Companies that run their own packing halls, and pay for their own repairs, need a heavy-payload palletizing robot arm. It takes cartons from a conveyor, stacks them on pallets all round it, and fetches the empty pallets itself. Loads always hang level. The arm comes complete with a gripper for this work and whatever it must stand on, but other tools will be fitted later, so it is rated well above today's cartons. A stopped line costs more than a spare part, so the hall's own fitters must be able to repair it.

The maker is a machine builder with machining, sheet-metal, welding and assembly shops. It buys from foundries, forges, moulders, extruders, gear cutters, heat treaters, platers, electronics firms and the component trade.

| Need | Target or limit |
|---|---|
| Output | 400 a year |
| Payload | 240 kg at the tool flange, gripper included |
| Reach | 3,195 mm, swing axis to tool axis |
| Swing | full circle, at 90°/s or faster |
| Stack | from a pallet on the floor to 2.0 m high, 2.2 m from the swing axis |
| First loads | cartons 600 × 400 × 300 mm, 30 kg; empty pallets 800 × 1,200 mm, 25 kg |
| Tool face | ISO 9409-1-160-6-M10 |
| Floor space | 1.3 × 1.3 m |
| Total mass | 1,800 kg |
| Surroundings | 0 to 55 °C, IP65 |
| Supply | 400 V three-phase, air at 6 bar |
| Power failure | the arm holds its load in any position |
| Repair | any motor exchanged without taking the arm apart |
| Price | €75,000 without control cabinet |

## Design

**1. Height before strength**

To carry a 300 mm carton over a 2.0 m stack, the flange must rise to about 2.70 m and the wrist axis to 2.95 m. The arm's two links are 1,350 and 1,220 mm, so they span 2,570 mm. With the shoulder 675 mm above the floor, the wrist would be 2,764 mm away and out of reach. On a 1,000 mm pedestal it is 2,023 mm away. A column one metre taller would do the same, but in cast iron. A welded S235 pedestal is cheaper, and the arm can also be used without it.

Reach is 350 + 1,350 cos 5° + 1,220 + 280 = 3,195 mm.

**2. Keeping the load level**

Parallelogram rods would save one motor and gear. On 150 mm levers they would carry 1.35 kN m / 0.15 m = 9 kN through a chain of pivots that the owner must grease and replace. I drive the wrist's pitch (A5) instead, and the controller keeps the flange level. Nothing needs to roll the forearm, so five axes are enough: A1, A2, A3, A5 and A6.

The link arm lies on the right and the forearm leads back, so the tool axis is in the column's middle plane. That axis then passes only about 50 mm to the side of the middle of A2's main bearings.

**3. Relieving the shoulder**

At full reach A2 needs about 12.6 kN m (estimate). One 32 N m motor gives 32 × 252 × 0.85 = 6.85 kN m, so the shoulder needs help.

- **Coil spring:** 27.6 kN rising to 40.3 kN over 238 mm takes 755 mm of deflection and stores 15 kJ. At about 200 J/kg that is some 75 kg of spring.
- **Gas and oil cylinder:** 60 mm bore, 30 mm rod, two 1-litre accumulators. At 190 bar it pulls 19 N/mm² × 2,121 mm² = 40 kN on a 197 mm lever, or 7.9 kN m.

The cylinder wins. Its pull passes through A2's axis at 97°, near upright, and it draws the link arm there from both sides. Leaning back to 140° with the forearm level, A2 must therefore work against it: 0.4 kN m + 30 kN × 169 mm = 5.5 kN m (estimate). A burst disc opens at 347 bar at the latest, below the accumulators' 350 bar.

**4. Five drives from two motors**

| Axis | Ratio | Motor speed at axis speed | Static need | Continuous / peak |
|---|---|---|---|---|
| A1 | 204 | 3,560 rpm at 105°/s | none | 5.2 / 12 kN m |
| A2 | 252 | 4,240 rpm at 101°/s | 4.7 kN m after the balancer, 5.5 leaning back | 6.8 / 16 |
| A3 | 232 | 4,140 rpm at 107°/s | 5.7 kN m | 6.3 / 12 |
| A5 | 140 | 4,040 rpm at 173°/s | 1.35 kN m | 1.43 / 3.2 |
| A6 | 98 | 3,950 rpm at 242°/s | none | 1.0 / 2.2 |

The needs are estimates. The motors reach 4,500 rpm. A1 turns about 4,000 kg m², so 12 kN m gives 3 rad/s² and full speed in 0.6 s. A 240 kg load measuring 600 × 800 mm has 20 kg m² about A6, which is easy for 1 kN m.

Tuning a motor to each axis would save some weight. The price and the owner's spares shelf decide for one type of 6 kW motor on A1 to A3 and one of 2.8 kW on A5 and A6. The bought cycloidal reducers contain the main bearings, so no joint needs a second set.

Brakes sit in the motors. At A2, 60 N m × 252 = 15.1 kN m, which holds the arm even with an empty balancer, though with too little margin.

**5. A full circle needs a stop that moves**

Two fixed 44 mm lugs meeting at about 300 mm radius leave only 343°. So the base holds a sliding dog with 75 mm of travel each way, and A1 turns ±185°. At full speed the arm carries ½ × 4,000 × 1.83² = 6.7 kJ. Past its travel the dog folds a Ø30 × 3 mm steel tube, at about 95 kN over 62 mm; with the dog's friction that is 108 kN, or 6.7 kJ. The tube is then replaced, held by one M8 screw.

**6. Iron near the base, aluminium far out**

Each kilogram at the wrist axis costs 9.81 × 2.565 = 25 N m at A2. Forearm and swing frame are therefore A356 castings with 12 mm forearm walls. Base, column and link arm are ductile iron, for stiffness. The link arm is a closed box, about 228 × 214 mm with 12 mm walls at mid-length. 14.3 kN m stresses it to only some 20 MPa. Weldments would need many formed plates and a heat treatment before machining; at 400 a year, sand castings repay their patterns.

**7. Lines that twist and lines that wear**

A1's reducer is hollow, with a Ø100 mm tube. The robot's cables rise through it in two bundles and twist 185° over 0.65 m, or 285°/m. The arm's bundle continues inside the link arm, where nothing strikes it. The tool's air, power and bus lines rise through the same tube, but then run outside the arm in conduit, because they change with the tool. A rotary union with slip ring passes them through A6.

**8. Two grips in one frame**

Suction would pull on a carton's taped lid. Two rubber-faced jaws hold its sides instead. The 50 mm cylinder closes on its rod side: 1,649 mm² × 0.6 N/mm² = 990 N. With friction of 0.35, two pads hold 693 N against the 294 N of a 30 kg carton. The jaws close from 653 to 528 mm.

Four hooks swing down for empty pallets. A crossed link makes both hook shafts turn equally, so the pallet stays centred.

**Making**

- **Sand casting, then milling or turning:** base, A1 ring, column, A2 flange, link arm, forearm, swing frame, resolver box. The A2 seats lie too deep in the column for our mill, so they are turned in the separate flange.
- **Turning:** cable tubes, pinions, balancer pieces, tool flange. Seal tracks are hardened and ground.
- **Milling:** stop dog and pivot eyes.
- **Laser cutting and bending:** brackets, covers, gripper plates and hooks.
- **Plasma cutting, sawing and welding:** pedestal, with the robot's holes drilled afterwards.
- **Bought:** motors, reducers, bearings, seals, accumulators, air cylinders, valve terminal, connectors, hose holders.

**Assembly and service**

1. Weld, paint and anchor the pedestal.
2. Join A1 reducer, ring, column and base, and bolt them down. Fork pockets run through the base.
3. Fit stop, A1 motor and A2 flange; then link arm, forearm and wrist, each with its reducer and motor.
4. Pin on the balancer without pressure.
5. Fit brackets and lay the harnesses through the base's open back and the pedestal's hand hole. Close the panel, fill the gears with oil and charge the balancer.
6. Fit the gripper, master the axes, set the speed limits before the stops of A2, A3 and A5, and test these limits and the brakes.

The A1 motor lifts out through the column's top hatch; A2's comes out of its recess on the column's left, and the others come off outside faces. The arm must be propped first, since the brake leaves with the motor. A2 needs more than a prop: without the 240 kg the outstretched arm pulls down with 12.6 − 6.7 = 5.9 kN m and the balancer up with 7.9, so the balancer's oil must be let out through its test coupling before the motor is unbolted. Only the arm's own weight is then left for the prop; near upright it needs one on either side.

**Check against the brief**

- **Output:** to be shown in production; the processes are chosen for 400 a year.
- **Payload:** not yet shown, gripper included: A5's estimated 1.35 kN m is only 6% below its 1.43. The moving masses and the motors' torque at 55 °C have to be worked out; if the torque falls short at A5, or at A3, whose 5.7 kN m is 10% below its 6.3, that axis needs a higher ratio or a larger motor. With 240 kg below the 60 kg gripper, A3 needs 6.6 kN m and A5 1.51, slightly above their continuous ratings.
- **Reach:** met, 3,195 mm.
- **Swing:** met, 370° at 105°/s.
- **Stack:** met at 2.0 m, and at floor level, where the wrist is √(1,570² + 780²) = 1,753 mm from the shoulder. The jaws need about 20 mm between cartons set end to end.
- **Cartons:** not yet shown. At the pressure switch's 5 bar the pads hold 577 N; weight and A1's full speed and acceleration at full reach take √(294² + 322² + 288²) = 523 N, before A2 and A3 lift. The accelerations allowed with a carton must be calculated and set in the control, and friction tested.
- **Pallets:** missed, since the hooks can't be locked. By calculation they hold 240 N across the shafts. At 90°/s and full reach a pallet needs about 205 N. At 105°/s the radius must stay below 2.8 m. Grip along the shafts is to be tested. A pallet flung off could hit someone, and A1's 3 rad/s² alone takes 25 × 3 × 3.2 = 240 N at full reach, so the hook cylinders need rod locks. With the hooks stowed only about 30 mm of rod is free, too little for a lock, so the cylinders' anchors, the levers and the hooks' whole swing have to be laid out again.
- **Tool face:** met, six M10 threads on a 160 mm circle.
- **Floor space:** met, 1,164 mm square over the soles.
- **Mass:** met, about 1,573 kg estimated.
- **Temperature:** the balancer reaches an estimated 273 bar at 55 °C, below the disc's lowest 314 bar; to be tested.
- **IP65:** to be tested. The base is open below, so connectors, motors and gears are sealed singly.
- **Supply:** met, with 400 V motors and 6 bar cylinders.
- **Power failure:** missed with an empty balancer. With a charged one the brakes hold the arm by calculation, and the gripper's double-solenoid valves keep their position without current. A2's margin without the balancer is small: 15.1 against 14.3 kN m in the heavier case. A worn brake could then drop the arm, so the 6 kW motor needs one of at least 1.3 × 14,300 / 252 = 74 N m, which may lengthen it. The gears must bear it in a stop: up to 74 × 252 = 18.6 kN m at A2, whose peak is 16, 74 × 232 = 17.2 at A3 and 74 × 204 = 15.1 at A1, whose peaks are only 12. The motor's length with this brake has to be worked out, and with the gears' maker whether they bear such stops or A1, A2 and A3 need larger ones. Neither the brake nor the hooks' rod locks are in the model that follows, and both hold up its release.
- **Repair:** met; for A2's motor the balancer is drained first and charged again afterwards.
- **Price:** not costed; the parts list must be priced against the €75,000 before release. Shared motors, the welded pedestal and flat laser-cut parts serve it.

Stops: A1's is calculated, not tested, and its 6.7 kJ leave no margin over an estimated inertia. That inertia must be worked out from the model before release; if it is higher, A1 must be slowed. At 90°/s the arm carries only 4.9 kJ. The buffers of A2, A3 and A5 take only about a quarter of full speed; after a harder blow the buffer is replaced and the cast stop inspected. A cast stop that breaks lets arm and load run on, so safety-rated limits in the control slow these axes to a quarter of full speed before they reach their stops.

design.py (build123d, millimetres) builds the pieces and their assembly, and ends with product, the parts list, where each made piece names the folder of its shop programs. Its other words: bodies: what moves as one, the first standing still; joins: how the copies of a body hold; joints: a tree, each at 0 in the pose drawn; stops: copies that meet at the end of a range; loops: pins that close a linkage; couples: gears, screws, belts and cables; followers: pushed along until they touch; springs: their two ends; order: each copy with the way it comes from, and how far; show: about six seconds of the product at work; stands: false if it is held, hung or bolted down; mounted: what a wall, door or bench holds; pushed: stays until it is moved on; yearly: how many are made in a year; spec: the ratings, loads, sizes and flows of such a product; drives: what moves each axis; tools: tool points with their payload; harnesses: wires and cables with their ends, holds and runs, cut to length; tolerances: datums, sizes and fits that matter, by piece. Part 1 of 6:

FILE: design.py
"""Five-axis palletizing robot, 240 kg at 3195 mm, on its pedestal, with a carton and pallet gripper."""
import math
from contextlib import contextmanager
from functools import cache
from typing import NamedTuple

from build123d import *


# ---------------------------------------------------------------- axes and pose
PEDESTAL_H = 1000
A2_X, A2_Z = 350, 675
LINK_L, FOREARM_L = 1350, 1220
A6_X, FLANGE_Z = 280, -250
SWING, LIFT, FOLD = 8.5, 44, 131.5  # column from +x, link arm above level, forearm against the link arm
A1_ZERO = -90  # the front of the base looks toward -y
A1_RANGE, A2_RANGE, A3_RANGE, A6_RANGE = (-185, 185), (5, 140), (0, 155), (-350, 350)
A5_PITCH = (-20, 135)  # the forearm below level, with the flange level

BASE = Pos(0, 0, PEDESTAL_H)
COLUMN = BASE * Rot(0, 0, SWING)
LINK = COLUMN * Pos(A2_X, 0, A2_Z) * Rot(0, -LIFT, 0)
FOREARM = LINK * Pos(LINK_L, 0, 0) * Rot(0, FOLD, 0)
WRIST = FOREARM * Pos(FOREARM_L, 0, 0) * Rot(0, LIFT - FOLD, 0)
TOOL = WRIST * Pos(A6_X, 0, FLANGE_Z) * Rot(0, 0, -SWING)

# ---------------------------------------------------------------- ISO metric sizes
PITCH = {3: 0.5, 4: 0.7, 5: 0.8, 6: 1, 8: 1.25, 10: 1.5, 12: 1.75, 16: 2, 20: 2.5, 24: 3}
TAP_DRILL = {3: 2.5, 4: 3.3, 5: 4.2, 6: 5, 8: 6.8, 10: 8.5, 12: 10.2, 16: 14, 20: 17.5, 24: 21}
CLEAR = {3: 3.4, 4: 4.5, 5: 5.5, 6: 6.6, 8: 9, 10: 11, 12: 13.5, 16: 17.5, 20: 22, 24: 26}
HEAD = {3: 5.5, 4: 7, 5: 8.5, 6: 10, 8: 13, 10: 16, 12: 18, 16: 24}  # ISO 4762
KEY = {3: 2.5, 4: 3, 5: 4, 6: 5, 8: 6, 10: 8, 12: 10, 16: 14}
DRILL_POINT, TWIST_POINT = 140, 118
SUNK_HEAD = 2.24  # ISO 10642, in diameters
MIDDLE = [(0, 0)]
ON_FLOOR = (Align.CENTER, Align.CENTER, Align.MIN)


class Holes(NamedTuple):
    """A pattern of like holes that go into a face; the plane's z points out of the face."""
    plane: Plane
    points: list
    d: float
    depth: float
    kind: str = "drilled"  # drilled, countersunk, tapped, reamed or honed
    through: bool = False
    sunk: tuple = ()  # counterbore or spot face: diameter, and how far it rises above the plane
    pitch: float = 0

    @property
    def places(self):
        return [self.plane.location * Pos(x, y, 0) for x, y in self.points]

    @property
    def drill_depth(self):
        return self.depth + (0 if self.through else 3 * self.pitch)

    @property
    def point(self):
        return TWIST_POINT if self.kind in ("reamed", "honed") or not (self.through or self.pitch) else DRILL_POINT

    @property
    def drill_d(self):
        return TAP_DRILL[self.d] if self.pitch and self.pitch == PITCH.get(self.d) else self.d - self.pitch


def tapped(plane, points, d, depth, through=False, sunk=(), pitch=0):
    return Holes(plane, points, d, depth, "tapped", through, sunk, pitch or PITCH[d])


def clear(plane, points, d, depth, sunk=()):
    return Holes(plane, points, CLEAR[d], depth, "drilled", True, sunk)


def countersunk(plane, points, d, depth):
    return Holes(plane, points, CLEAR[d], depth, "countersunk", True, (round(SUNK_HEAD * d), 0))


def notch(plane):
    """The conical seat in which the mastering probe's stylus finds an axis's reference angle."""
    return Holes(plane, MIDDLE, 2, 4, "countersunk", False, (6, 0))


def bores(*patterns):
    """The metal that these patterns of holes take away."""
    out = []
    for h in patterns:
        r, core = h.d / 2, h.drill_d / 2
        mouth = [(0, h.sunk[1]), (h.sunk[0] / 2, h.sunk[1]), (h.sunk[0] / 2, 0), (r, (r - h.sunk[0] / 2) * (h.kind == "countersunk"))] if h.sunk else [(0, 0), (r, 0)]
        run_out = [(core, -h.depth), (core, -h.drill_depth)] if h.drill_depth > h.depth else []
        point = 0 if h.through else core / math.tan(math.radians(h.point / 2))
        hole = spun([*mouth, (r, -h.depth), *run_out, (0, -h.drill_depth - point)])
        out += [place * hole for place in h.places]
    return out


def polar(r, angle, x=0, y=0):
    return x + r * math.cos(math.radians(angle)), y + r * math.sin(math.radians(angle))


def circle_of(r, count, start=0):
    return [polar(r, start + k * 360 / count) for k in range(count)]


def corners(x, y):
    return [(x, y), (-x, y), (-x, -y), (x, -y)]


def top(z, x=0, y=0):
    return Plane((x, y, z), (1, 0, 0), (0, 0, 1))


def under(z, x=0, y=0):
    return Plane((x, y, z), (1, 0, 0), (0, 0, -1))


def right(y, x=0, z=0):
    """A face on the arm's right, the side of the link arm and the counterbalancer."""
    return Plane((x, y, z), (1, 0, 0), (0, -1, 0))


def left(y, x=0, z=0):
    """A face on the arm's left, the side of the motors."""
    return Plane((x, y, z), (1, 0, 0), (0, 1, 0))


def outline(points):
    """A polygon; a third number rounds that corner."""
    points = [p for p, q in zip(points, points[1:] + points[:1]) if tuple(p[:2]) != tuple(q[:2])]
    with BuildSketch() as sketch:
        with BuildLine():
            Polyline([p[:2] for p in points], close=True)
        make_face()
        for p in points:
            if len(p) > 2 and p[2]:
                fillet(sketch.vertices().sort_by_distance((*p[:2], 0))[0], p[2])
    return sketch.sketch


def spun(profile, plane=Plane.XY):
    """A profile of (radius, height) revolved about the plane's z."""
    with BuildPart() as part:
        with BuildSketch(Plane(plane.origin, plane.x_dir, -plane.y_dir)):
            add(outline(profile))
        revolve(axis=Axis(plane.origin, plane.z_dir))
    return part.part


def ring(r0, r1, h0, h1, plane=Plane.XY):
    return spun([(r0, h0), (r1, h0), (r1, h1), (r0, h1)], plane)


def prism(shape, plane, h0, h1):
    """An outline or sketch on a plane, extruded from one height to another."""
    with BuildPart() as part:
        with BuildSketch(plane.offset(min(h0, h1))):
            add(outline(shape) if isinstance(shape, list) else shape)
        extrude(amount=abs(h1 - h0))
    return part.part


def flanks(levels, rows, wall=0):
    """What lies between a casting's right and left flank. A row is x, then the y of each flank at the heights in levels."""
    wires = []
    for x, near, far in rows:
        a, b = ([Vector(x, y + shift, z) for y, z in zip(ys, levels)] for ys, shift in ((near, wall), (far, -wall)))
        along = [float(z) for z in levels]
        wires.append(Wire([Edge.make_spline(a, parameters=along), Edge.make_line(a[-1], b[-1]), Edge.make_spline(b, parameters=along), Edge.make_line(b[0], a[0])]))
    return Solid.make_loft(wires)


def sculpted(side_view, levels, rows, radius, wall=0):
    """A side view cut to two lofted flanks, with both rims rounded."""
    with BuildPart() as part:
        add(side_view)
        add(flanks(levels, rows, wall), mode=Mode.INTERSECT)
        cheeks = part.faces().sort_by(lambda f: f.area * abs(f.normal_at().Y))[-2:]
        fillet([e for f in cheeks for e in f.edges()], radius)
    return part.part


def crown(*ys):
    """A flank that is symmetric about its middle line."""
    return (*ys[:0:-1], *ys)


def pair(x=0, y=0):
    return [(x, y), (-x, -y)]


def rounded_box(x, y, r):
    return [(*p, r) for p in corners(x, y)]


def lug(root, first, last, r, angle, tip, x=0, y=0):
    """A lug on a hub: from two angles on the radius root out to a round end about (r, angle)."""
    centre = polar(r, angle, x, y)
    with BuildSketch() as sketch:
        add(outline([polar(root, first, x, y), polar(tip, angle - 75, *centre), polar(tip, angle + 75, *centre), polar(root, last, x, y)]))
        with Locations(centre):
            Circle(tip)
    return sketch.sketch


def sector(r0, r1, first, last, x=0):
    return [polar(r0, first, x), (*polar(r1, first, x), 4), (*polar(r1, last, x), 4), polar(r0, last, x)]


def radial(plane, r, angle, h):
    """A face on a cylinder about the plane's z, looking outward; its x runs along that cylinder."""
    out = plane.x_dir * math.cos(math.radians(angle)) + plane.y_dir * math.sin(math.radians(angle))
    return Plane(plane.origin + out * r + plane.z_dir * h, plane.z_dir, out)


class Seat(NamedTuple):
    """A stepped bore in a machined face: (radius, depth) from the mouth on, then the cored hole behind it."""
    plane: Plane
    steps: list
    core: tuple = ()
    reliefs: tuple = ()  # steps that nothing enters, and that have no lead-in

    def cut(self):
        profile, above = [(0, 0)], 0
        for r, depth in self.steps:
            lead = 0 if (r, depth) in self.reliefs else LEAD
            profile += [(r + lead, -above), (r, -above - lead), (r, -depth)]
            above = depth
        return spun(profile + [(0, -above)], self.plane)

    def cored(self, stock=3):
        """The room that the mould leaves for it."""
        profile, above = [(0, stock + 1)], -1
        steps = self.steps + [(self.core[0] + stock, self.core[1] + stock)] if self.core else self.steps[:-1] + [(self.steps[-1][0], self.steps[-1][1] + 3 * stock)]
        for r, depth in steps:
            profile += [(r - stock, stock - above), (r - stock, stock - depth)]
            above = depth
        return spun(profile + [(0, stock - above)], self.plane)


def spur(module, teeth, shift=0, backlash=0.12, turn=0):
    """An involute wheel, 20 degrees, with a tooth at the angle turn."""
    angle, pitch_r = math.radians(20), module * teeth / 2
    base, root, tip = pitch_r * math.cos(angle), pitch_r + module * (shift - 1.25), pitch_r + module * (shift + 1)
    at_pitch = (math.pi * module / 2 + 2 * shift * module * math.tan(angle) - backlash) / (2 * pitch_r)

    def half(r):
        a = math.acos(min(base / r, 1))
        return math.degrees(at_pitch + math.tan(angle) - angle - math.tan(a) + a)

    foot = max(base, root)
    radii, edges = (foot, (2 * foot + tip) / 3, (foot + 2 * tip) / 3, tip), []
    for k in range(teeth):
        mid = turn + k * 360 / teeth
        for side in (-1, 1):
            edges.append(Edge.make_spline([polar(r, mid + side * half(r)) for r in radii]) if teeth < 25 else
                         Edge.make_three_point_arc(*[polar(r, mid + side * half(r)) for r in (foot, (foot + tip) / 2, tip)]))
            if foot > root:
                edges.append(Edge.make_line(polar(root, mid + side * half(root)), polar(foot, mid + side * half(foot))))
        edges.append(Edge.make_line(polar(tip, mid - half(tip)), polar(tip, mid + half(tip))))
        edges.append(Edge.make_line(polar(root, mid + half(root)), polar(root, mid + 360 / teeth - half(root))))
    return Face(Wire(edges))


# ---------------------------------------------------------------- drives: sizes of the bought units
class Reducer(NamedTuple):
    """A two-stage cycloidal reducer. Heights count from the carrier's output face."""
    flange_r: float
    flange: tuple
    body_r: float
    carrier_r: float
    bore_r: float
    case_screws: tuple  # circle's radius, count, thread
    carrier_screws: tuple  # the same, and the first one's angle
    discs: tuple  # the room of the two cycloidal discs
    length: float
    bearing_w: float
    pins: int
    pin_d: float
    throw: float
    journal_d: float
    module: float
    sun: int
    planet: int
    gear_w: float
    sunk: float = 0

    @property
    def crank_r(self):
        return self.module * (self.sun + self.planet) / 2

    @property
    def gears(self):
        return self.length + 2, self.length + 2 + self.gear_w

    @property
    def stage(self):
        """Turns of the sun for one turn of the case, both against the carrier."""
        return -self.pins * self.planet / self.sun

    @property
    def case_points(self):
        return circle_of(*self.case_screws[:2], 180 / self.case_screws[1])

    @property
    def carrier_points(self):
        return circle_of(*self.carrier_screws[:2], self.carrier_screws[3])


R1 = Reducer(200, (72, 98), 175, 150, 56, (188, 24, 12), (124, 18, 16, 0), (52, 102), 138, 30, 60, 8, 1.6, 30, 1.75, 81, 51, 14)
R2 = Reducer(190, (80, 108), 162, 142, 24, (176, 24, 12), (124, 16, 16, 11.25), (46, 96), 126, 24, 48, 10, 2, 36, 2, 12, 63, 14)
R3 = Reducer(160, (28, 54), 134, 116, 22, (147, 24, 12), (98, 24, 12, 0), (40, 78), 102, 20, 44, 9, 1.7, 30, 1.75, 12, 63, 12)
R5 = Reducer(118, (8, 32), 96, 80, 18, (107, 24, 8), (65, 12, 10, 0), (30, 56), 74, 13, 40, 6, 1.2, 18, 1, 18, 63, 10, 9)
R6 = Reducer(124, (-16, 31), 104, 88, 33, (115, 16, 8), (63, 12, 10, 15), (30, 56), 74, 13, 52, 5, 1.1, 16, 1.5, 57, 27, 10)


class Motor(NamedTuple):
    """A servomotor with holding brake and resolver. Heights count from the flange's face toward the rear."""
    square: float
    length: float
    plate: float
    pilot_r: float
    screw_r: float
    screw: int
    shaft_d: float
    shaft_l: float
    key: tuple  # DIN 6885: width, height, depth in the shaft, length
    end_screw: int
    rotor_r: float
    stack: tuple
    steps: tuple  # where the brake housing and the resolver cover begin
    bearing: tuple  # bore, outside, width
    brake_r: float

    @property
    def points(self):
        return circle_of(self.screw_r, 4, 45)


MAIN = Motor(180, 300, 16, 65, 100, 12, 24, 56, (8, 7, 4, 40), 8, 43, (52, 188), (212, 266), (30, 62, 16), 77)  # its brake holds 15 kN m at A2, the loaded arm without the counterbalancer
SMALL = Motor(126, 240, 12, 47.5, 72.5, 8, 19, 40, (6, 6, 3.5, 25), 6, 30, (44, 150), (170, 214), (25, 52, 15), 44)
PILOT_H, SHOULDER = 4, 8

# where the units sit
A1_OUT_Z, RING_Z, COLUMN_Z, A1_MOTOR_Z = 198, 235, 350, 426
A2_OUT_Y, A2_FACE_Y, A2_MOTOR_Y = 20, 60, 84
A3_OUT_Y, A3_MOTOR_Y = -150, 45
A5_OUT_Y, A5_MOTOR_Y = 12, 54
A6_OUT_Z, A6_TOP_Z, A6_MOTOR_Z = -226, -88, -79
A1_STAGE, A6_STAGE = (2, 24, 126), (2, 22, 84)  # module, teeth of pinion and centre gear
A1_OFFSET, A6_OFFSET = (m * (a + b) / 2 for m, a, b in (A1_STAGE, A6_STAGE))
SEAT_PLAY = 0.03  # a side, taken off each pilot
REGISTER_PLAY = 0.04  # a side, taken off the spigots that centre one casting on another
GEAR_FLOAT = 0.8  # end float of a centre gear between its two bearings
FACE_RING = (2.4, 1.9)  # cord and groove depth of the O-rings between two faces
BEARING_GRIP = 0.015  # a side, N7
LEAD = 1  # lead-in chamfer of the seats

# counterbalancer pivots
BALANCER_Y = -220
TAIL = (-440, 616)
EYE = (10, 205)  # on the link arm
PLUG, PLUG_PITCH, PLUG_L = 14, 1.5, 10  # DIN 906 oil plugs
CARTRIDGE = 10  # thread of the mastering cartridges
MASTERING = {"A1": 0, "A2": 90, "A3": 110, "A5": 20, "A6": 0}  # the angles at which each cartridge faces its notch
BUFFER_R, BUFFER_L, OVERRUN = 25, 56, 3  # stop buffers, and the degrees past its range at which an axis meets one


class Holder(NamedTuple):
    """A system holder for corrugated conduit."""
    bore: float
    width: float
    screw: int
    lift: float = 0
    swivel: bool = False

    @property
    def radius(self):
        return self.bore / 2 + 2 * self.screw - 1

    @property
    def height(self):
        return self.radius + 1 + self.lift

    @property
    def foot(self):
        return self.screw / 2 + 8

    @property
    def points(self):
        return pair(0, self.bore / 2 + self.screw + 1)


NW70, NW48, NW29, NW14, NW10 = Holder(80, 34, 8), Holder(54, 28, 6), Holder(34, 28, 6), Holder(18, 20, 6), Holder(14, 20, 6)
NW70_TALL, NW48_SWIVEL = NW70._replace(lift=27), NW48._replace(swivel=True)


# ---------------------------------------------------------------- pedestal
TABLE, TABLE_T, LEG, LEG_WALL = 1070, 25, 150, 6
LEG_AT, PLATE_CORNER = TABLE / 2 - LEG / 2 - 8, 15
SOLE, SOLE_T, RAIL, RAIL_WALL = 260, 20, 100, 5
LEG_L, RAIL_L = PEDESTAL_H - TABLE_T - SOLE_T, 2 * LEG_AT - LEG
FOOT_BOLTS = corners(375, 287) + corners(287, 375)
FOOT_PINS, FOOT_PIN_D, FOOT_PIN_L, FOOT_PIN_IN = pair(331, 331), 20, 40, 16
TABLE_HOLES = {"bolts": tapped(top(TABLE_T), FOOT_BOLTS, 24, TABLE_T, True),
               "pins": Holes(top(TABLE_T), FOOT_PINS, FOOT_PIN_D, FOOT_PIN_IN + 1, "reamed"),
               "spare": clear(top(TABLE_T), corners(112, 400) + corners(420, 112), 20, TABLE_T)}
HAND_HOLE = [(x, y + 180, r) for x, y, r in rounded_box(165, 150, 40)]  # under the base's cable clamps and earth screw
SOLE_HOLES = {"anchors": clear(top(SOLE_T), [(100, 100), (100, -100), (-100, 100)], 20, SOLE_T),
              "vent": clear(top(SOLE_T), MIDDLE, 20, SOLE_T)}


def make_pedestal_top():
    with BuildPart() as part:
        with BuildSketch():
            RectangleRounded(TABLE, TABLE, PLATE_CORNER)
            add(outline(HAND_HOLE), mode=Mode.SUBTRACT)
        extrude(amount=TABLE_T)
        add(bores(*TABLE_HOLES.values()), mode=Mode.SUBTRACT)
    return part.part


def square_tube(size, wall, length):
    with BuildPart() as part:
        with BuildSketch():
            RectangleRounded(size, size, 2 * wall)
            RectangleRounded(size - 2 * wall, size - 2 * wall, wall, mode=Mode.SUBTRACT)
        extrude(amount=length)
    return part.part


def make_pedestal_leg():
    return square_tube(LEG, LEG_WALL, LEG_L)


def make_pedestal_rail():
    return square_tube(RAIL, RAIL_WALL, RAIL_L)


def make_pedestal_sole():
    with BuildPart() as part:
        with BuildSketch():
            RectangleRounded(SOLE, SOLE, PLATE_CORNER)
        extrude(amount=SOLE_T)
        add(bores(*SOLE_HOLES.values()), mode=Mode.SUBTRACT)
    return part.part


# ---------------------------------------------------------------- base
FOOTPRINT, FOOT_T, FOOT_RELIEF, FOOT_PAD = 830, 28, 10, 215
BASE_WALL = 13
BASE_LOW, BASE_HIGH = (20, 398, 205, 352), (208, 382, 112, 232)  # height, half length, corner, bulge
BASE_TOP_Z, BASE_BOSS_R, DECK_Z, ROOF_Z = 232, 212, 158, 182
FORK_POCKET = [(205, 96, 16), (368, 96, 16), (364, 166, 16), (205, 166, 16)]
NICHE_Z, NICHE = 96, [(-62, -214, 14), (62, -214, 14), (140, -360), (-140, -360)]
TOWER_X, TOWER_Y, TOWER_Z, TOWER_R, TOWER_HEAD_Y = 204, 398, 302, 326, 410
PANEL_Z, PANEL_MOUTH, PANEL_SCREWS = 98, (128, 46), corners(142, 60) + pair(0, 60)
DOG_Y, DOG_W, DOG_H, DOG_WAY, DOG_GATE, DOG_SILL = 366, 48, 52, 190, 163, 22
DOG_FLOOR_Z, STOP_COVER_Y = TOWER_Z - DOG_H, 360
BASE_CLAMPS, BASE_CLAMP_Z = pair(125, 0), 124  # bosses for the cable bridge
BRIDGE_Y, EARTH_AT, EARTH_FACE, EARTH_STUD_AT = 160, (-135, 270), (36, 3), (-174, 30)
BACK = Plane((0, TOWER_Y, PANEL_Z), (1, 0, 0), (0, 1, 0))
BASE_SEAT = Seat(top(BASE_TOP_Z), [(R1.body_r + 3, BASE_TOP_Z - A1_OUT_Z - PILOT_H), (R1.carrier_r, BASE_TOP_Z - A1_OUT_Z)], (66, 90))
A1_SUMP = (92, 30)  # radius and angle of the drain in the A1 carrier, over the pedestal's hand hole
A1_GAUGE_TURN, A1_GAUGE_Z = 42, 241
A1_GAUGE = radial(Plane.XY, 240, A1_GAUGE_TURN, A1_GAUGE_Z)
BASE_HOLES = {
    "foot": clear(under(0), FOOT_BOLTS, 24, FOOT_T),
    "pins": Holes(under(0), [(x, -y) for x, y in FOOT_PINS], FOOT_PIN_D, FOOT_T, "reamed", True),
    "A1 carrier": clear(under(DECK_Z), R1.carrier_points, 16, A1_OUT_Z - DECK_Z, (28, 8)),
    "niche": tapped(top(NICHE_Z, 0, -248), pair(37), 10, 16),
    "panel": tapped(BACK, PANEL_SCREWS, 6, BASE_WALL + 3, True),
    "stop cover": tapped(top(TOWER_Z, 0, STOP_COVER_Y), corners(180, 40), 8, 20),
    **{f"crush tube {k}": clear(radial(top(0, 0, DOG_Y), TOWER_X, a, TOWER_Z - DOG_H / 2), MIDDLE, 8, TOWER_X - DOG_WAY) for k, a in ((1, 0), (2, 180))},
    "bridge": tapped(under(BASE_CLAMP_Z, 0, BRIDGE_Y), BASE_CLAMPS, 8, 16),
    "earth": tapped(under(BASE_CLAMP_Z + EARTH_FACE[1], *EARTH_AT), MIDDLE, 8, 18, sunk=EARTH_FACE),
    "earth stud": tapped(BACK, [EARTH_STUD_AT], 8, BASE_WALL + 3, True),
    "A1 sump": Holes(top(A1_OUT_Z), [polar(*A1_SUMP)], 24, 48, through=True),
    "drain": clear(top(A1_OUT_Z + PILOT_H), [polar(164, -130)], 8, 48),
    "cartridge A1": tapped(A1_GAUGE, MIDDLE, CARTRIDGE, 17, True),
}


def base_section(z, x, corner, bulge, wall=0):
    x, corner, bulge = x - wall, corner - 0.8 * wall, bulge - 1.2 * wall
    with BuildSketch(top(z)) as sketch:
        with BuildLine():
            for s in (1, -1):
                ThreePointArc((s * x, s * corner), (0, s * bulge), (-s * x, s * corner))
                Line((-s * x, s * corner), (-s * x, -s * corner))
        make_face()
        fillet(sketch.vertices(), 26 - wall)
    return sketch.sketch


def base_foot():
    edge = FOOTPRINT / 2
    quarter = [(edge, 295, 30), (300, edge, 50), (240, edge, 50), (195, 352, 50)]
    half = quarter + [(0, 392, 700)] + [(-x, y, r) for x, y, r in quarter[::-1]]
    return outline(half + [(-x, -y, r) for x, y, r in half])


def fork_pockets(wall=0, reach=450):
    grown = [(x + wall * (1 if x > 300 else -1), z + wall * (1 if z > 130 else -1), r + wall) for x, z, r in FORK_POCKET]
    return [prism([(s * (x + 2 * wall * (x > 300)), z + 2 * wall * (z > 130), r) for x, z, r in grown], Plane.XZ, -reach, reach) for s in (1, -1)]


DOG_CHANNEL = [(x, y + DOG_Y, r) for x, y, r in rounded_box(DOG_WAY, DOG_W / 2, 7.5)]
DOG_OPENING = [(x, y + DOG_Y - 50) for x, y in corners(DOG_GATE, 50)]


@cache
def base_outer(stock=0):
    with BuildPart() as part:
        loft([base_section(*BASE_LOW), base_section(*BASE_HIGH)])
        with BuildSketch(Plane.XZ):
            with Locations((0, BASE_HIGH[0] - 3 - 3600)):
                Circle(3600)
        extrude(amount=500, both=True, mode=Mode.INTERSECT)
        fillet(part.faces().sort_by(Axis.Z)[-1].edges(), 14)
        with BuildPart() as foot:
            add(prism(base_foot(), Plane.XY, -stock, FOOT_T))
            fillet(foot.faces().sort_by(Axis.Z)[-1].edges(), 4)
        fillet(part.faces().filter_by(Plane.XY).sort_by(Axis.Z)[-1].inner_wires()[0].edges(), 8)
        add(spun([(0, 190), (BASE_BOSS_R + 16, 190), (BASE_BOSS_R + 16, 196), (BASE_BOSS_R, 208, 16), (BASE_BOSS_R, BASE_TOP_Z + stock), (0, BASE_TOP_Z + stock)]))
        with BuildPart(mode=Mode.ADD):
            add(prism([(-TOWER_X, 160), (TOWER_X, 160), (TOWER_X, TOWER_HEAD_Y, 20), (-TOWER_X, TOWER_HEAD_Y, 20)], Plane.XY, FOOT_RELIEF, TOWER_Z + stock))
            add(prism([(TOWER_Y, 0), (430, 0), (430, DOG_FLOOR_Z), (TOWER_Y, DOG_FLOOR_Z - 40, 20)], Plane.YZ, -300, 300), mode=Mode.SUBTRACT)
            add(spun([(0, 194), (TOWER_R, 194, 12), (TOWER_R, 400), (0, 400)]), mode=Mode.SUBTRACT)
        add([prism(corners(*size), Plane.XY, -10, FOOT_RELIEF) for size in ((FOOT_PAD, 450), (450, FOOT_PAD))], mode=Mode.SUBTRACT)
        with BuildPart(mode=Mode.SUBTRACT) as niche:
            add(prism(NICHE, Plane.XY, NICHE_Z, 300))
            fillet(niche.faces().sort_by(Axis.Z)[0].edges(), 9)
        add(fork_pockets(), mode=Mode.SUBTRACT)
        add(prism([(-48, -20), (12, -13, 10), (12, 13, 10), (-48, 20)], A1_GAUGE, -17, 0))
        add(BASE_SEAT.cored(), mode=Mode.SUBTRACT)
    return part.part


@cache
def base_room(stock=0, past=1):
    with BuildPart() as part:
        low = base_section(*BASE_LOW, BASE_WALL)
        loft([low, base_section(*BASE_HIGH, BASE_WALL)])
        extrude(low, amount=BASE_LOW[0] + past, dir=(0, 0, -1))
        split(bisect_by=top(ROOF_Z), keep=Keep.BOTTOM)
        x = TOWER_X - BASE_WALL
        add(prism([(-x, 100), (x, 100), (x, TOWER_Y - BASE_WALL - 3, 8), (-x, TOWER_Y - BASE_WALL - 3, 8)], Plane.XY, -past, ROOF_Z))
        add(prism([(-x, 340, 8), (x, 340, 8), (x, TOWER_Y - BASE_WALL - 3, 8), (-x, TOWER_Y - BASE_WALL - 3, 8)], Plane.XY, ROOF_Z, TOWER_Z - DOG_H - 14))
        add(fork_pockets(10), mode=Mode.SUBTRACT)
        add(spun([(0, DECK_Z - 6), (148, DECK_Z - 6, 12), (208, ROOF_Z + 2), (0, ROOF_Z + 2)]), mode=Mode.SUBTRACT)
        add(prism([(-70, -201, 20), (70, -201, 20), (158, -366), (-158, -366)], Plane.XY, NICHE_Z - 26, 300), mode=Mode.SUBTRACT)
        add([spun([(0, 0), (14, 0), (18, 90), (0, 90)], top(BASE_CLAMP_Z, *p)) for p in [(x, BRIDGE_Y) for x, _ in BASE_CLAMPS] + [EARTH_AT]], mode=Mode.SUBTRACT)
        add(prism(rounded_box(*PANEL_MOUTH, 14), BACK, -30, past))
    return part.part


def make_base():
    with BuildPart() as part:
        add(base_outer())
        add([base_room(), BASE_SEAT.cut(), prism(DOG_CHANNEL, top(TOWER_Z), -DOG_H, 0), prism(DOG_OPENING, top(TOWER_Z), DOG_SILL - DOG_H, 0)], mode=Mode.SUBTRACT)
        add(bores(*BASE_HOLES.values()), mode=Mode.SUBTRACT)
    return part.part


# ---------------------------------------------------------------- A1 ring and trailing stop
RING_R, RING_SKIRT_R, RING_LUG_Z, SCALLOP_Z, SCALLOP_W = 247, 215, 275, 313, 36
RING_SCREWS = circle_of(233, 18, 10)
RING_SPIGOT_R, RING_SPIGOT_H = 209, 5
RING_LEDGE_Z = A1_OUT_Z + R1.flange[0]
RING_SEAT = Seat(top(COLUMN_Z + RING_SPIGOT_H), [(R1.flange_r + 3, COLUMN_Z + RING_SPIGOT_H - RING_LEDGE_Z), (R1.body_r, COLUMN_Z + RING_SPIGOT_H - RING_Z)])
RING_HOLES = {"column": clear(top(COLUMN_Z), RING_SCREWS, 16, COLUMN_Z - RING_LUG_Z),
              "A1 case": tapped(top(RING_LEDGE_Z), R1.case_points, 12, RING_LEDGE_Z - RING_Z, True),
              "A1 drain": tapped(radial(Plane.XY, RING_SKIRT_R + 6, 140, RING_LEDGE_Z + 16), MIDDLE, PLUG, 20, True, pitch=PLUG_PITCH),
              "notch": notch(radial(Plane.XY, RING_SKIRT_R + 0.2, A1_GAUGE_TURN - A1_ZERO - MASTERING["A1"], A1_GAUGE_Z))}
RING_GROOVE = (219.5, 4, 2.25)  # radius, width and depth for a 3 mm O-ring, which passes outside the A1 motor's bore
STOP_LUG = [(215, -34), (246, -34), (272, -22, 30), (320, -22, 8), (320, 22, 8), (272, 22, 30), (246, 34), (215, 34)]
STOP_LUG_SIDE = [(215, RING_LUG_Z), (RING_R + 9, RING_LUG_Z), (RING_R + 9, RING_LUG_Z - 5), (262, 255, 6), (319, 255, 15), (319, 293, 15), (282, 293, 20), (246, 318), (215, 318)]


@cache
def ring_outer(stock=0):
    with BuildPart() as part:
        crest = COLUMN_Z + RING_SPIGOT_H
        head = [(RING_R + 1.7, crest + stock), (0, crest + stock)] if stock else [
            (RING_R + 1.5, COLUMN_Z), (RING_SPIGOT_R - REGISTER_PLAY, COLUMN_Z), (RING_SPIGOT_R - REGISTER_PLAY, crest), (0, crest)]
        add(spun([(0, RING_Z), (RING_SKIRT_R, RING_Z, 3), (RING_SKIRT_R + 1, RING_LUG_Z - 4), (RING_SKIRT_R + 2, RING_LUG_Z - 3)]
                 + [(RING_SKIRT_R + 2, RING_LUG_Z)] * (not stock) + [(RING_R, RING_LUG_Z - stock)] + head))
        with BuildPart(mode=Mode.PRIVATE) as scallop:
            for z, grow in ((RING_LUG_Z - 6, 1.5), (SCALLOP_Z, 0)):
                with BuildSketch(top(z, RING_SKIRT_R + 26)):
                    RectangleRounded(40 + 2 * grow, SCALLOP_W + 2 * grow, 8 + grow)
            loft()
        with PolarLocations(0, len(RING_SCREWS)):
            add(scallop.part, mode=Mode.SUBTRACT)
        with BuildPart():
            add(prism(STOP_LUG, Plane.XY, RING_Z, COLUMN_Z))
            add(spun([(x, z - stock * (z == RING_LUG_Z), *r) for x, z, *r in STOP_LUG_SIDE], Plane.XY.rotated((0, 0, 180))), mode=Mode.INTERSECT)
    return part.part


def make_a1_ring():
    r, width, depth = RING_GROOVE
    with BuildPart() as part:
        add(ring_outer())
        add([RING_SEAT.cut(), ring(r - width / 2, r + width / 2, COLUMN_Z - depth, COLUMN_Z), *bores(*RING_HOLES.values())], mode=Mode.SUBTRACT)
    return part.part


# Past its free travel the dog folds up a steel tube, which takes 95 kN over 62 mm. With the dog's friction the lug feels 108 kN, and the stop takes the 6.7 kJ
# of A1 at full speed, reach and load. The nose then bears 540 MPa and the lug 260; the tube is replaced afterwards.
DOG_L, DOG_NOSE, DOG_PLAY, DOG_WEB, DOG_BORE = 96, (22, 85), 0.3, 12, 40  # the bores leave room for the folds
DOG_TRAVEL, DOG_AT = 75, 72  # it stays where the lug last pushed it
CRUSH_D, CRUSH_WALL, CRUSH_FLOOR, DOG_BUFFER = 30, 3, 10, 3
CRUSH_L, CRUSH_BORE = DOG_WAY - DOG_TRAVEL - DOG_WEB / 2 - DOG_BUFFER, CRUSH_D - 2 * CRUSH_WALL
CRUSH_HOLES = {"bore": Holes(top(CRUSH_L), MIDDLE, CRUSH_BORE, CRUSH_L - CRUSH_FLOOR - 4), "screw": tapped(under(0), MIDDLE, 8, CRUSH_FLOOR, True)}
DOG = [(s * x, y, r) for s in (1, -1) for x, y, r in [(DOG_NOSE[0], -DOG_NOSE[1], 6), (DOG_NOSE[0], DOG_PLAY - DOG_W / 2, 7.5),
       (DOG_L / 2, DOG_PLAY - DOG_W / 2, 2), (DOG_L / 2, DOG_W / 2 - DOG_PLAY, 2)][::s]]
DOG_SEATS = [Seat(radial(Plane.XY, DOG_L / 2, a, DOG_H / 2), [(DOG_BORE / 2, (DOG_L - DOG_WEB) / 2)]) for a in (0, 180)]


def make_stop_dog():
    with BuildPart() as part:
        extrude(outline(DOG), amount=DOG_H - DOG_PLAY, dir=(0, 0, 1))
        with Locations((0, DOG_PLAY - DOG_W / 2, 0)):
            Box(DOG_L, DOG_NOSE[1], DOG_SILL + 1, align=(Align.CENTER, Align.MAX, Align.MIN), mode=Mode.SUBTRACT)
        add([s.cut() for s in DOG_SEATS], mode=Mode.SUBTRACT)
    return part.part


def make_crush_tube():
    with BuildPart() as part:
        Cylinder(CRUSH_D / 2, CRUSH_L, align=ON_FLOOR)
        add(bores(*CRUSH_HOLES.values()), mode=Mode.SUBTRACT)
    return part.part


def make_dog_buffer():
    """A plug in the crush tube's mouth, which catches the dog when the lug has flung it."""
    stem = CRUSH_BORE / 2 + 0.15
    return spun([(0, -5), (stem - 1, -5), (stem, -4), (stem, 0), (CRUSH_D / 2, 0), (CRUSH_D / 2, DOG_BUFFER, 1), (0, DOG_BUFFER)])


# ---------------------------------------------------------------- rotating column
COLUMN_WALL, COLUMN_FLOOR_Z, GEAR_ROOM_Z = 13, 422, 385
COLUMN_LEVELS = (330, 480, 650, 800, 920)
COLUMN_ROWS = [(-540, (-112, -117, -118, -115, -110), (70, 78, 82, 78, 70)),
               (-310, (-120, -124, -122, -116, -110), (148, 156, 152, 138, 122)),
               (-110, (-134, -128, -120, -110, -100), (184, 200, 196, 170, 138)),
               (40, (-118, -92, -74, -64, -60), (190, 222, 228, 198, 158)),
               (190, (-84, -40, -30, -30, -30), (165, 225, 251, 228, 185)),
               (380, (-56, -32, -30, -30, -30), (112, 198, 252, 236, 194)),
               (490, (-45, -31, -30, -30, -30), (88, 170, 228, 214, 175)),
               (600, (-34, -30, -30, -30, -30), (60, 130, 185, 175, 140))]
COLUMN_HUB_R, COLUMN_FACE_Y, COWL_R = 220, -41, 187
TAIL_R, TAIL_Y, TAIL_PIN_D, TAIL_PIN_DEPTH = 70, -175, 50, 72
SLOPE = 36  # underside of the outrigger
TAIL_PAD = Plane((-408, 0, 495), (-math.cos(math.radians(SLOPE)), 0, math.sin(math.radians(SLOPE))), (-math.sin(math.radians(SLOPE)), 0, -math.cos(math.radians(SLOPE))))
RIGHT_WINDOW = [(-300, 600, 18), (-120, 620, 20), (-120, 530, 20), (-225, 530, 40)]
LEFT_WINDOW = [(-392, 626, 20), (70, 640, 22), (-70, 484, 30), (-392, 530, 20)]
HATCH = [(-310, -98, 30), (-45, -98, 30), (72, -36, 30), (72, 112, 20), (-310, 112, 30)]
OUTLET, OUTLET_Y, OUTLET_R, OUTLET_SCREWS = (-338, 520), -138, 24, [polar(44, a) for a in (140, 320)]
HOSE_PAD, HOSE_PAD_SCREWS = right(-250, -46, 384), pair(35)
CABLE_PAD, CABLE_PAD_SCREWS = left(196, -205, 657), pair(30)
STOP_R, STOP_PEG_R, STOP_PEG_Y, STOP_ANGLES = 293, 25, -122, (41, 202)
STOP_PEG = [(0, 15), (34, 15), (34, 22), (STOP_PEG_R, 86), (STOP_PEG_R, -STOP_PEG_Y), (0, -STOP_PEG_Y)]
COLUMN_A1_SEAT = Seat(under(COLUMN_Z), [(RING_SPIGOT_R, RING_SPIGOT_H + 2)])
A1_BEARING, A1_SEAL = (130, 165, 18), (110, 130, 12)  # 61826, DIN 3760
A1_RELIEF = (77, A1_BEARING[2] + 2)  # the shoulder bears on the outer ring only
A1_SEAL_DEPTH, A1_TUBE_WAY = A1_RELIEF[1] + A1_SEAL[2], (59, COLUMN_FLOOR_Z - GEAR_ROOM_Z)
COLUMN_TUBE_SEAT = Seat(under(GEAR_ROOM_Z), [(A1_BEARING[1] / 2 - BEARING_GRIP, A1_BEARING[2]), A1_RELIEF, (A1_SEAL[1] / 2, A1_SEAL_DEPTH), A1_TUBE_WAY], reliefs=(A1_RELIEF, A1_TUBE_WAY))
COLUMN_MOTOR_BORE = Seat(under(COLUMN_Z, -A1_OFFSET), [(MAIN.pilot_r, A1_MOTOR_Z - COLUMN_Z)])
# the seats of the A2 reducer and its motor lie deeper than the mill reaches, so they are turned in a flange of their own
A2_FLANGE_R, A2_FLANGE_T, A2_REGISTER, A2_BODY_R = 172, A2_MOTOR_Y - A2_FACE_Y, (150, 6), 146
A2_FLANGE_SCREWS, A2_WALL_Y, A2_OPENING_R = circle_of(160, 24, 7.5), 34, A2_BODY_R + 4.5  # the register is bored right through; behind it the cored opening stands clear
COLUMN_A2_SEAT = Seat(left(A2_FACE_Y, A2_X, A2_Z), [A2_REGISTER])
A2_GAUGE = (236, 97)  # radius and angle of the mastering cartridge
RIM_PEG, FLANK_PAD, FLANK_SCREWS = radial(Plane.XY, 282, -55, 372), right(-126, -334, 579), pair(10)
TAIL_TOP, TAIL_TOP_SCREW = top(694, -438, -26), right(-112, -432, 687.5)
FOOT_BLEND = Plane((-250, -96, 425), z_dir=(62, -56, -34))  # the outrigger's lower edge runs out into the rim of the foot
A1_PAD_R, ACCUMULATOR_RELIEF = 113, (-155, -240, 505, 120)
COLUMN_HOLES = {
    "ring": tapped(under(COLUMN_Z), RING_SCREWS, 16, 29),
    "A1 motor": tapped(top(A1_MOTOR_Z, -A1_OFFSET), MAIN.points, 12, 23),
    "A1 oil": tapped(top(COLUMN_FLOOR_Z), [(-30, 98), (40, 94)], PLUG, COLUMN_FLOOR_Z - GEAR_ROOM_Z, True, pitch=PLUG_PITCH),
    "A2 flange": tapped(COLUMN_A2_SEAT.plane, A2_FLANGE_SCREWS, 12, A2_FACE_Y - A2_WALL_Y, True),
    "hose bracket": tapped(HOSE_PAD, HOSE_PAD_SCREWS, 10, 18),
    "cable plate": tapped(CABLE_PAD, CABLE_PAD_SCREWS, 8, 16),
    "tail plate": tapped(TAIL_PAD, [(x, y) for x in (-50, 34) for y in (-60, 50)], 8, 14),
    "outlet": tapped(right(OUTLET_Y, *OUTLET), OUTLET_SCREWS, 8, 14),
    "flank": tapped(FLANK_PAD, FLANK_SCREWS, 5, 10),
    "tail top": tapped(TAIL_TOP_SCREW, MIDDLE, 5, 10),
    "cartridge A2": tapped(left(-18, *polar(*A2_GAUGE, A2_X, A2_Z)), MIDDLE, CARTRIDGE, 20, True),
    "pin vent": clear(right(TAIL_Y + TAIL_PIN_DEPTH, *TAIL), MIDDLE, 12, 20),
}
TAIL_SEAT = Seat(right(TAIL_Y, *TAIL), [(TAIL_PIN_D / 2, TAIL_PIN_DEPTH)])


def column_side(wall=0):
    with BuildSketch() as sketch:
        with BuildLine():
            tail = CenterArc(TAIL, TAIL_R - wall, 84, 186 - SLOPE)
            hub = CenterArc((A2_X, A2_Z), COLUMN_HUB_R - wall, -52, 174)
            floor = COLUMN_FLOOR_Z if wall else 364
            heel_r, toe_r = (60, 120)
            slope, bend = math.radians(SLOPE), 24
            heel_x = (tail @ 1).X + ((tail @ 1).Y - floor) / math.tan(slope) + heel_r * math.tan(slope / 2)
            heel = CenterArc((heel_x, floor + heel_r), heel_r, 270 - SLOPE, SLOPE)
            toe = CenterArc((300 if wall else 200, floor + toe_r), toe_r, 270, bend)
            Line(tail @ 1, heel @ 0)
            Line(heel @ 1, toe @ 0)
            Spline(toe @ 1, hub @ 0, tangents=(toe % 1, hub % 0))
            Spline(hub @ 1, *[(x, z - wall * k) for x, z, k in ((125, 792, 1.2), (20, 732, 1.1), (-110, 698, 1), (-290, 676, 1))], tail @ 0, tangents=(hub % 1, tail % 0))
        make_face()
    return sketch.sketch


@cache
def column_outer(stock=0):
    axis = left(0, A2_X, A2_Z)
    pegs = [polar(STOP_R, a, A2_X, A2_Z) for a in STOP_ANGLES]
    land_r, land_y = A2_REGISTER[0] - 3, A2_FACE_Y - A2_REGISTER[1]
    with BuildPart() as hose_pad:
        for depth, shift, size in ((0, 0, (108, 44, 8)), (48, -16, (176, 62, 28))):
            with BuildSketch(HOSE_PAD.offset(-depth)):
                with Locations((shift, 0)):
                    RectangleRounded(*size)
        loft()
    with BuildPart() as part:
        add(sculpted(prism(column_side(), Plane.XZ, -320, 200), COLUMN_LEVELS, COLUMN_ROWS, 22))
        add([spun([(0, COLUMN_Z - stock), (RING_R + 1.5, COLUMN_Z - stock), (RING_R + 1.5, 408, 40), (120, 474, 200), (0, 480)]),
             spun([(0, COLUMN_FACE_Y), (192, COLUMN_FACE_Y, 3), (196, -10), (0, -10)], axis),
             spun([(0, TAIL_Y - stock), (62, TAIL_Y - stock), (66, -85), (0, -85)], left(0, *TAIL)),
             prism([polar(205, STOP_ANGLES[0] - 27, A2_X, A2_Z), (*polar(STOP_R + 85, STOP_ANGLES[0], A2_X, A2_Z), 36), polar(205, STOP_ANGLES[0] + 27, A2_X, A2_Z)], right(0), -32, 20),
             prism(rounded_box(48, 15, 8), CABLE_PAD, -50, 0)])
        add([*[spun(STOP_PEG, right(0, *p)) for p in pegs],
             hose_pad.part,
             prism([(-66, -78, 10), (50, -78, 10), (50, 68, 10), (-66, 68, 10)], TAIL_PAD, -15, 0),
             spun([(0, -38), (18, -38), (10, -28, 12), (8, 0, 6), (0, 0)], RIM_PEG), prism(rounded_box(18, 8, 7), FLANK_PAD, -8, 0),
             prism(lug(198, A2_GAUGE[1] - 7, A2_GAUGE[1] + 7, *A2_GAUGE, 13, A2_X, A2_Z), right(0), 18, 38)])
        add([prism(rounded_box(20, 86, 8), TAIL_TOP, -26, 0), spun([(0, 0), (26, 0, 12), (12, 95, 10), (0, 95)], FOOT_BLEND)])
        with BuildSketch(right(OUTLET_Y, *OUTLET)):
            SlotOverall(116, 64, rotation=140)
        extrude(amount=-30)
        add([spun([(0, -60), (180, -60), (176, A2_WALL_Y, 6), (A2_OPENING_R, A2_WALL_Y), (A2_OPENING_R, land_y), (land_r, land_y), (land_r, 80), (0, 80)], axis),
             spun([(0, 340), (RING_SPIGOT_R - 3, 340), (RING_SPIGOT_R - 3, GEAR_ROOM_Z, 6), (0, GEAR_ROOM_Z)])], mode=Mode.SUBTRACT)
        with Locations(ACCUMULATOR_RELIEF[:3]):
            Sphere(ACCUMULATOR_RELIEF[3], rotation=(90, 0, 0), mode=Mode.SUBTRACT)
        add([s.cored() for s in (COLUMN_TUBE_SEAT, COLUMN_MOTOR_BORE)] + [ring(0, TAIL_PIN_D / 2 - 3, 3 - TAIL_PIN_DEPTH, 5, TAIL_SEAT.plane)], mode=Mode.SUBTRACT)
    return part.part


@cache
def column_room(stock=0, past=1):
    axis = left(0, A2_X, A2_Z)
    with BuildPart() as part:
        add(sculpted(prism(column_side(COLUMN_WALL), Plane.XZ, -320, 200), COLUMN_LEVELS, COLUMN_ROWS, 10, COLUMN_WALL))
        add([spun([(0, -60), (196, -60), (196, 52, 12), (A2_FLANGE_R + 4, 56), (A2_FLANGE_R + 1, A2_FACE_Y), (A2_FLANGE_R + 1, A2_FACE_Y + stock), (0, A2_FACE_Y + stock)], axis),
             ring(0, 48, -140, -88, left(0, *TAIL)), ring(0, 60, -100, -34, left(0, *polar(STOP_R, STOP_ANGLES[1], A2_X, A2_Z))),
             prism(rounded_box(44, 13, 8), CABLE_PAD, -46, 0)], mode=Mode.SUBTRACT)
        add([prism([(-64, -76, 10), (48, -76, 10), (48, 66, 10), (-64, 66, 10)], TAIL_PAD, -26, 0),
             prism(rounded_box(90, 90, 38), top(0, -A1_OFFSET), 400, A1_MOTOR_Z + stock)], mode=Mode.SUBTRACT)
        add([ring(0, COWL_R, 100, 260 + past, axis),
             prism(HATCH, Plane.XY, 645, 790 + past),
             prism(RIGHT_WINDOW, Plane.XZ, 90, 135 + past), prism(LEFT_WINDOW, Plane.XZ, -235 - past, -95),
             ring(0, OUTLET_R, -50, past, right(OUTLET_Y, *OUTLET))])
    return part.part


def make_column():
    with BuildPart() as part:
        add(column_outer())
        add(column_room(), mode=Mode.SUBTRACT)
        add([s.cut() for s in (COLUMN_A1_SEAT, COLUMN_TUBE_SEAT, COLUMN_A2_SEAT, TAIL_SEAT)], mode=Mode.SUBTRACT)
        add(ring(0, MAIN.pilot_r, COLUMN_Z - A1_MOTOR_Z, 0, COLUMN_MOTOR_BORE.plane), mode=Mode.SUBTRACT)
        add(bores(*COLUMN_HOLES.values()), mode=Mode.SUBTRACT)
    return part.part


A2_WEB, A2_SPIGOT_R = A2_FACE_Y - A2_OUT_Y, A2_REGISTER[0] - REGISTER_PLAY
A2_FLANGE = [(A2_FLANGE_R - 1, A2_FLANGE_T), (A2_FLANGE_R, A2_FLANGE_T - 1), (A2_FLANGE_R, 0), (A2_SPIGOT_R + 0.8, 0), (A2_SPIGOT_R, -0.8), (A2_SPIGOT_R, 1 - A2_REGISTER[1]),
             (A2_BODY_R, 1 - A2_REGISTER[1]), (A2_BODY_R, -A2_WEB - PILOT_H), (R2.carrier_r + LEAD, -A2_WEB - PILOT_H), (R2.carrier_r, LEAD - A2_WEB - PILOT_H), (R2.carrier_r, -A2_WEB),
             (MAIN.pilot_r, -A2_WEB), (MAIN.pilot_r, A2_FLANGE_T - LEAD), (MAIN.pilot_r + LEAD, A2_FLANGE_T)]
A2_FLANGE_HOLES = {"column": Holes(top(A2_FLANGE_T), A2_FLANGE_SCREWS, 13, A2_FLANGE_T, through=True),
                   "A2 carrier": clear(top(A2_FLANGE_T), R2.carrier_points, 16, A2_FLANGE_T + A2_WEB),
                   "A2 motor": tapped(top(A2_FLANGE_T), MAIN.points, 12, 23)}


def make_a2_flange():
    with BuildPart() as part:
        add(spun(A2_FLANGE))
        add(bores(*A2_FLANGE_HOLES.values()), mode=Mode.SUBTRACT)
    return part.part


# ---------------------------------------------------------------- link arm
LINK_WALL = 12
LINK_LEVELS = (-290, -200, -110, 0, 110, 200, 290)
LINK_ROWS = [(-120, (-190, -222, -306, -350, -340, -308, -274), crown(-118, -122, -130, -140)),
             (90, (-250, -308, -362, -378, -368, -340, -296), crown(-122, -126, -134, -144)),
             (300, crown(-396, -387, -362, -316), crown(-164, -169, -180, -194)),
             (500, crown(-402, -395, -376, -335), crown(-184, -190, -204, -222)),
             (700, crown(-398, -391, -374, -340), crown(-184, -190, -204, -222)),
             (900, crown(-383, -376, -358, -330), crown(-178, -184, -198, -216)),
             (1120, crown(-348, -341, -323, -298), crown(-170, -175, -186, -202)),
             (1330, crown(-288, -282, -267, -246), crown(-162, -165, -172, -182)),
             (1540, crown(-214, -211, -205, -198), crown(-156, -158, -162, -168))]
LINK_EDGE = [(1200, 147), (1000, 123), (740, 114), (500, 122), (300, 151)]
LINK_TIP_R, LINK_HUB_R, LINK_HUB_Y = 160, 205, (-160, -45)
LINK_SEAT_Y, LINK_FLOOR_Y = A2_OUT_Y - R2.flange[1], -128
ELBOW_FLOOR_Y, ELBOW_MOUTH_R, ELBOW_BOSS_R = -186, 122, 130
EAR, EAR_R, EAR_TURN = (0, 214), 58, -44
EYE_SLOT_Y, EAR_FLOOR_Y, EAR_RECESS = (-246, -194), -296, (114, 74)
EYE_PIN_D, EAR_SCREWS, PIN_SCREWS = 50, 43, 15
LUG, LUG_R, LUG_Y = (193, 221), 34, (-183, -147)
LINK_BOSSES, LINK_BOSS_Y = [(x, z) for x in (462, 612) for z in (-76, 76)], -424
LINK_PADS = [(205, -396), (1085, -366)]  # hose holder seats: x and face
HORN_POCKET = [(-16, -192, 10), (110, -177), (110, -74), (58, -74), (54, -90)]
EAR_POCKET = [(58, 100, 8), (190, 120), (182, 164, 8), (126, 186, 10), (44, 126, 8)]
LINK_PORT = (1020, 28)  # core hole in the inner flank
ARCH_MOUTH = [(-352, -88, 35), (-172, -88, 20), (-172, 58, 20), (-352, 58, 45)]
ARCH_PAD, ARCH_PAD_SCREWS = right(-164, 22, -15), pair(0, 30)
ELBOW_PAD_R = 111
LINK_A2_SEAT = Seat(left(LINK_HUB_Y[1]), [(R2.flange_r + 2, LINK_HUB_Y[1] - LINK_SEAT_Y), (R2.body_r, 63)], (152, LINK_HUB_Y[1] - LINK_FLOOR_Y))
LINK_A3_SEAT = Seat(left(A3_OUT_Y + PILOT_H, LINK_L), [(R3.carrier_r, PILOT_H)], (65, 50))

A3_INNER_SCREWS = [polar(79, a + s * 7.5) for a in range(30, 390, 60) for s in (1, -1)]
BUFFER_SEAT = Seat(left(LUG_Y[1], *LUG), [(16, 10)])  # the buffer's spigot takes the blow, not its screw
A3_STOP_R, A3_GAUGE_R = 220, 178  # on the inner flank, from the elbow toward A2
A3_BUFFER_SEAT, A3_NOTCH_POST = left(-160, LINK_L - A3_STOP_R), left(-102, LINK_L - A3_GAUGE_R)
A2_NOTCH, A2_NOTCH_Y = (A2_GAUGE[0], A2_GAUGE[1] - MASTERING["A2"]), -47

LINK_HOLES = {
    "A2 case": tapped(left(LINK_SEAT_Y), R2.case_points, 12, 25),
    "A2 oil": tapped(right(LINK_HUB_Y[0] + 10), [polar(135, a) for a in (140, 225)], PLUG, LINK_FLOOR_Y - LINK_HUB_Y[0] - 10, True, pitch=PLUG_PITCH),
    "A3 carrier": clear(right(ELBOW_FLOOR_Y, LINK_L), R3.carrier_points + A3_INNER_SCREWS, 12, A3_OUT_Y - ELBOW_FLOOR_Y),
    "pin": Holes(right(EAR_FLOOR_Y, *EYE), MIDDLE, EYE_PIN_D, 138, "honed"),
    "pin plate": tapped(right(EAR_FLOOR_Y, *EYE), [polar(s * EAR_SCREWS, EAR_TURN) for s in (1, -1)], 8, 16),
    "buffer": clear(right(LUG_Y[0] + 12, *LUG), MIDDLE, 16, LUG_Y[1] - LUG_Y[0] - 12),
    "A3 buffer": tapped(A3_BUFFER_SEAT, MIDDLE, 24, 36, True),
    "A2 notch": notch(left(A2_NOTCH_Y, *polar(*A2_NOTCH))),
    "A3 notch": notch(A3_NOTCH_POST),
    "arch bracket": tapped(ARCH_PAD, ARCH_PAD_SCREWS, 8, 16),
    "earth": tapped(right(ELBOW_FLOOR_Y, *polar(78, 120, LINK_L)), MIDDLE, 8, 18),  # on the machined floor of the elbow
    "load bosses": tapped(right(LINK_BOSS_Y), LINK_BOSSES, 12, 14),
    **{f"hose holder {k + 1}": tapped(right(y, x), NW70.points, 8, 16) for k, (x, y) in enumerate(LINK_PADS)},
}


def link_side():
    with BuildSketch() as sketch:
        with BuildLine():
            tip = CenterArc((LINK_L, 0), LINK_TIP_R, -92, 184)
            ear = CenterArc(EAR, EAR_R, 58, 175)
            horn = CenterArc((-8, -181), 28, 160, 110)
            Spline(tip @ 1, *LINK_EDGE, (165, 189), ear @ 0, tangents=(tip % 1, ear % 0))
            Spline(ear @ 1, (32, 98), (52, 10), (30, -100), horn @ 0, tangents=(ear % 1, horn % 0))
            Spline(horn @ 1, (120, -193), *[(x, -z) for x, z in LINK_EDGE[::-1]], tip @ 0, tangents=(horn % 1, tip % 0))
        make_face()
    return sketch.sketch


def link_room_side():
    edge = [(x, z - LINK_WALL) for x, z in LINK_EDGE]
    with BuildSketch() as sketch:
        with BuildLine():
            tip = CenterArc((LINK_L - 85, 0), 140, -90, 180)
            high, low = CenterArc((112, 78), 40, 115, 65), CenterArc((112, -138), 40, 180, 100)
            Spline(tip @ 1, *edge[1:], (190, 140), high @ 0, tangents=(tip % 1, high % 0))
            Line(high @ 1, low @ 0)
            Spline(low @ 1, *[(x, -z) for x, z in edge[:0:-1]], tip @ 0, tangents=(low % 1, tip % 0))
        make_face()
    return sketch.sketch
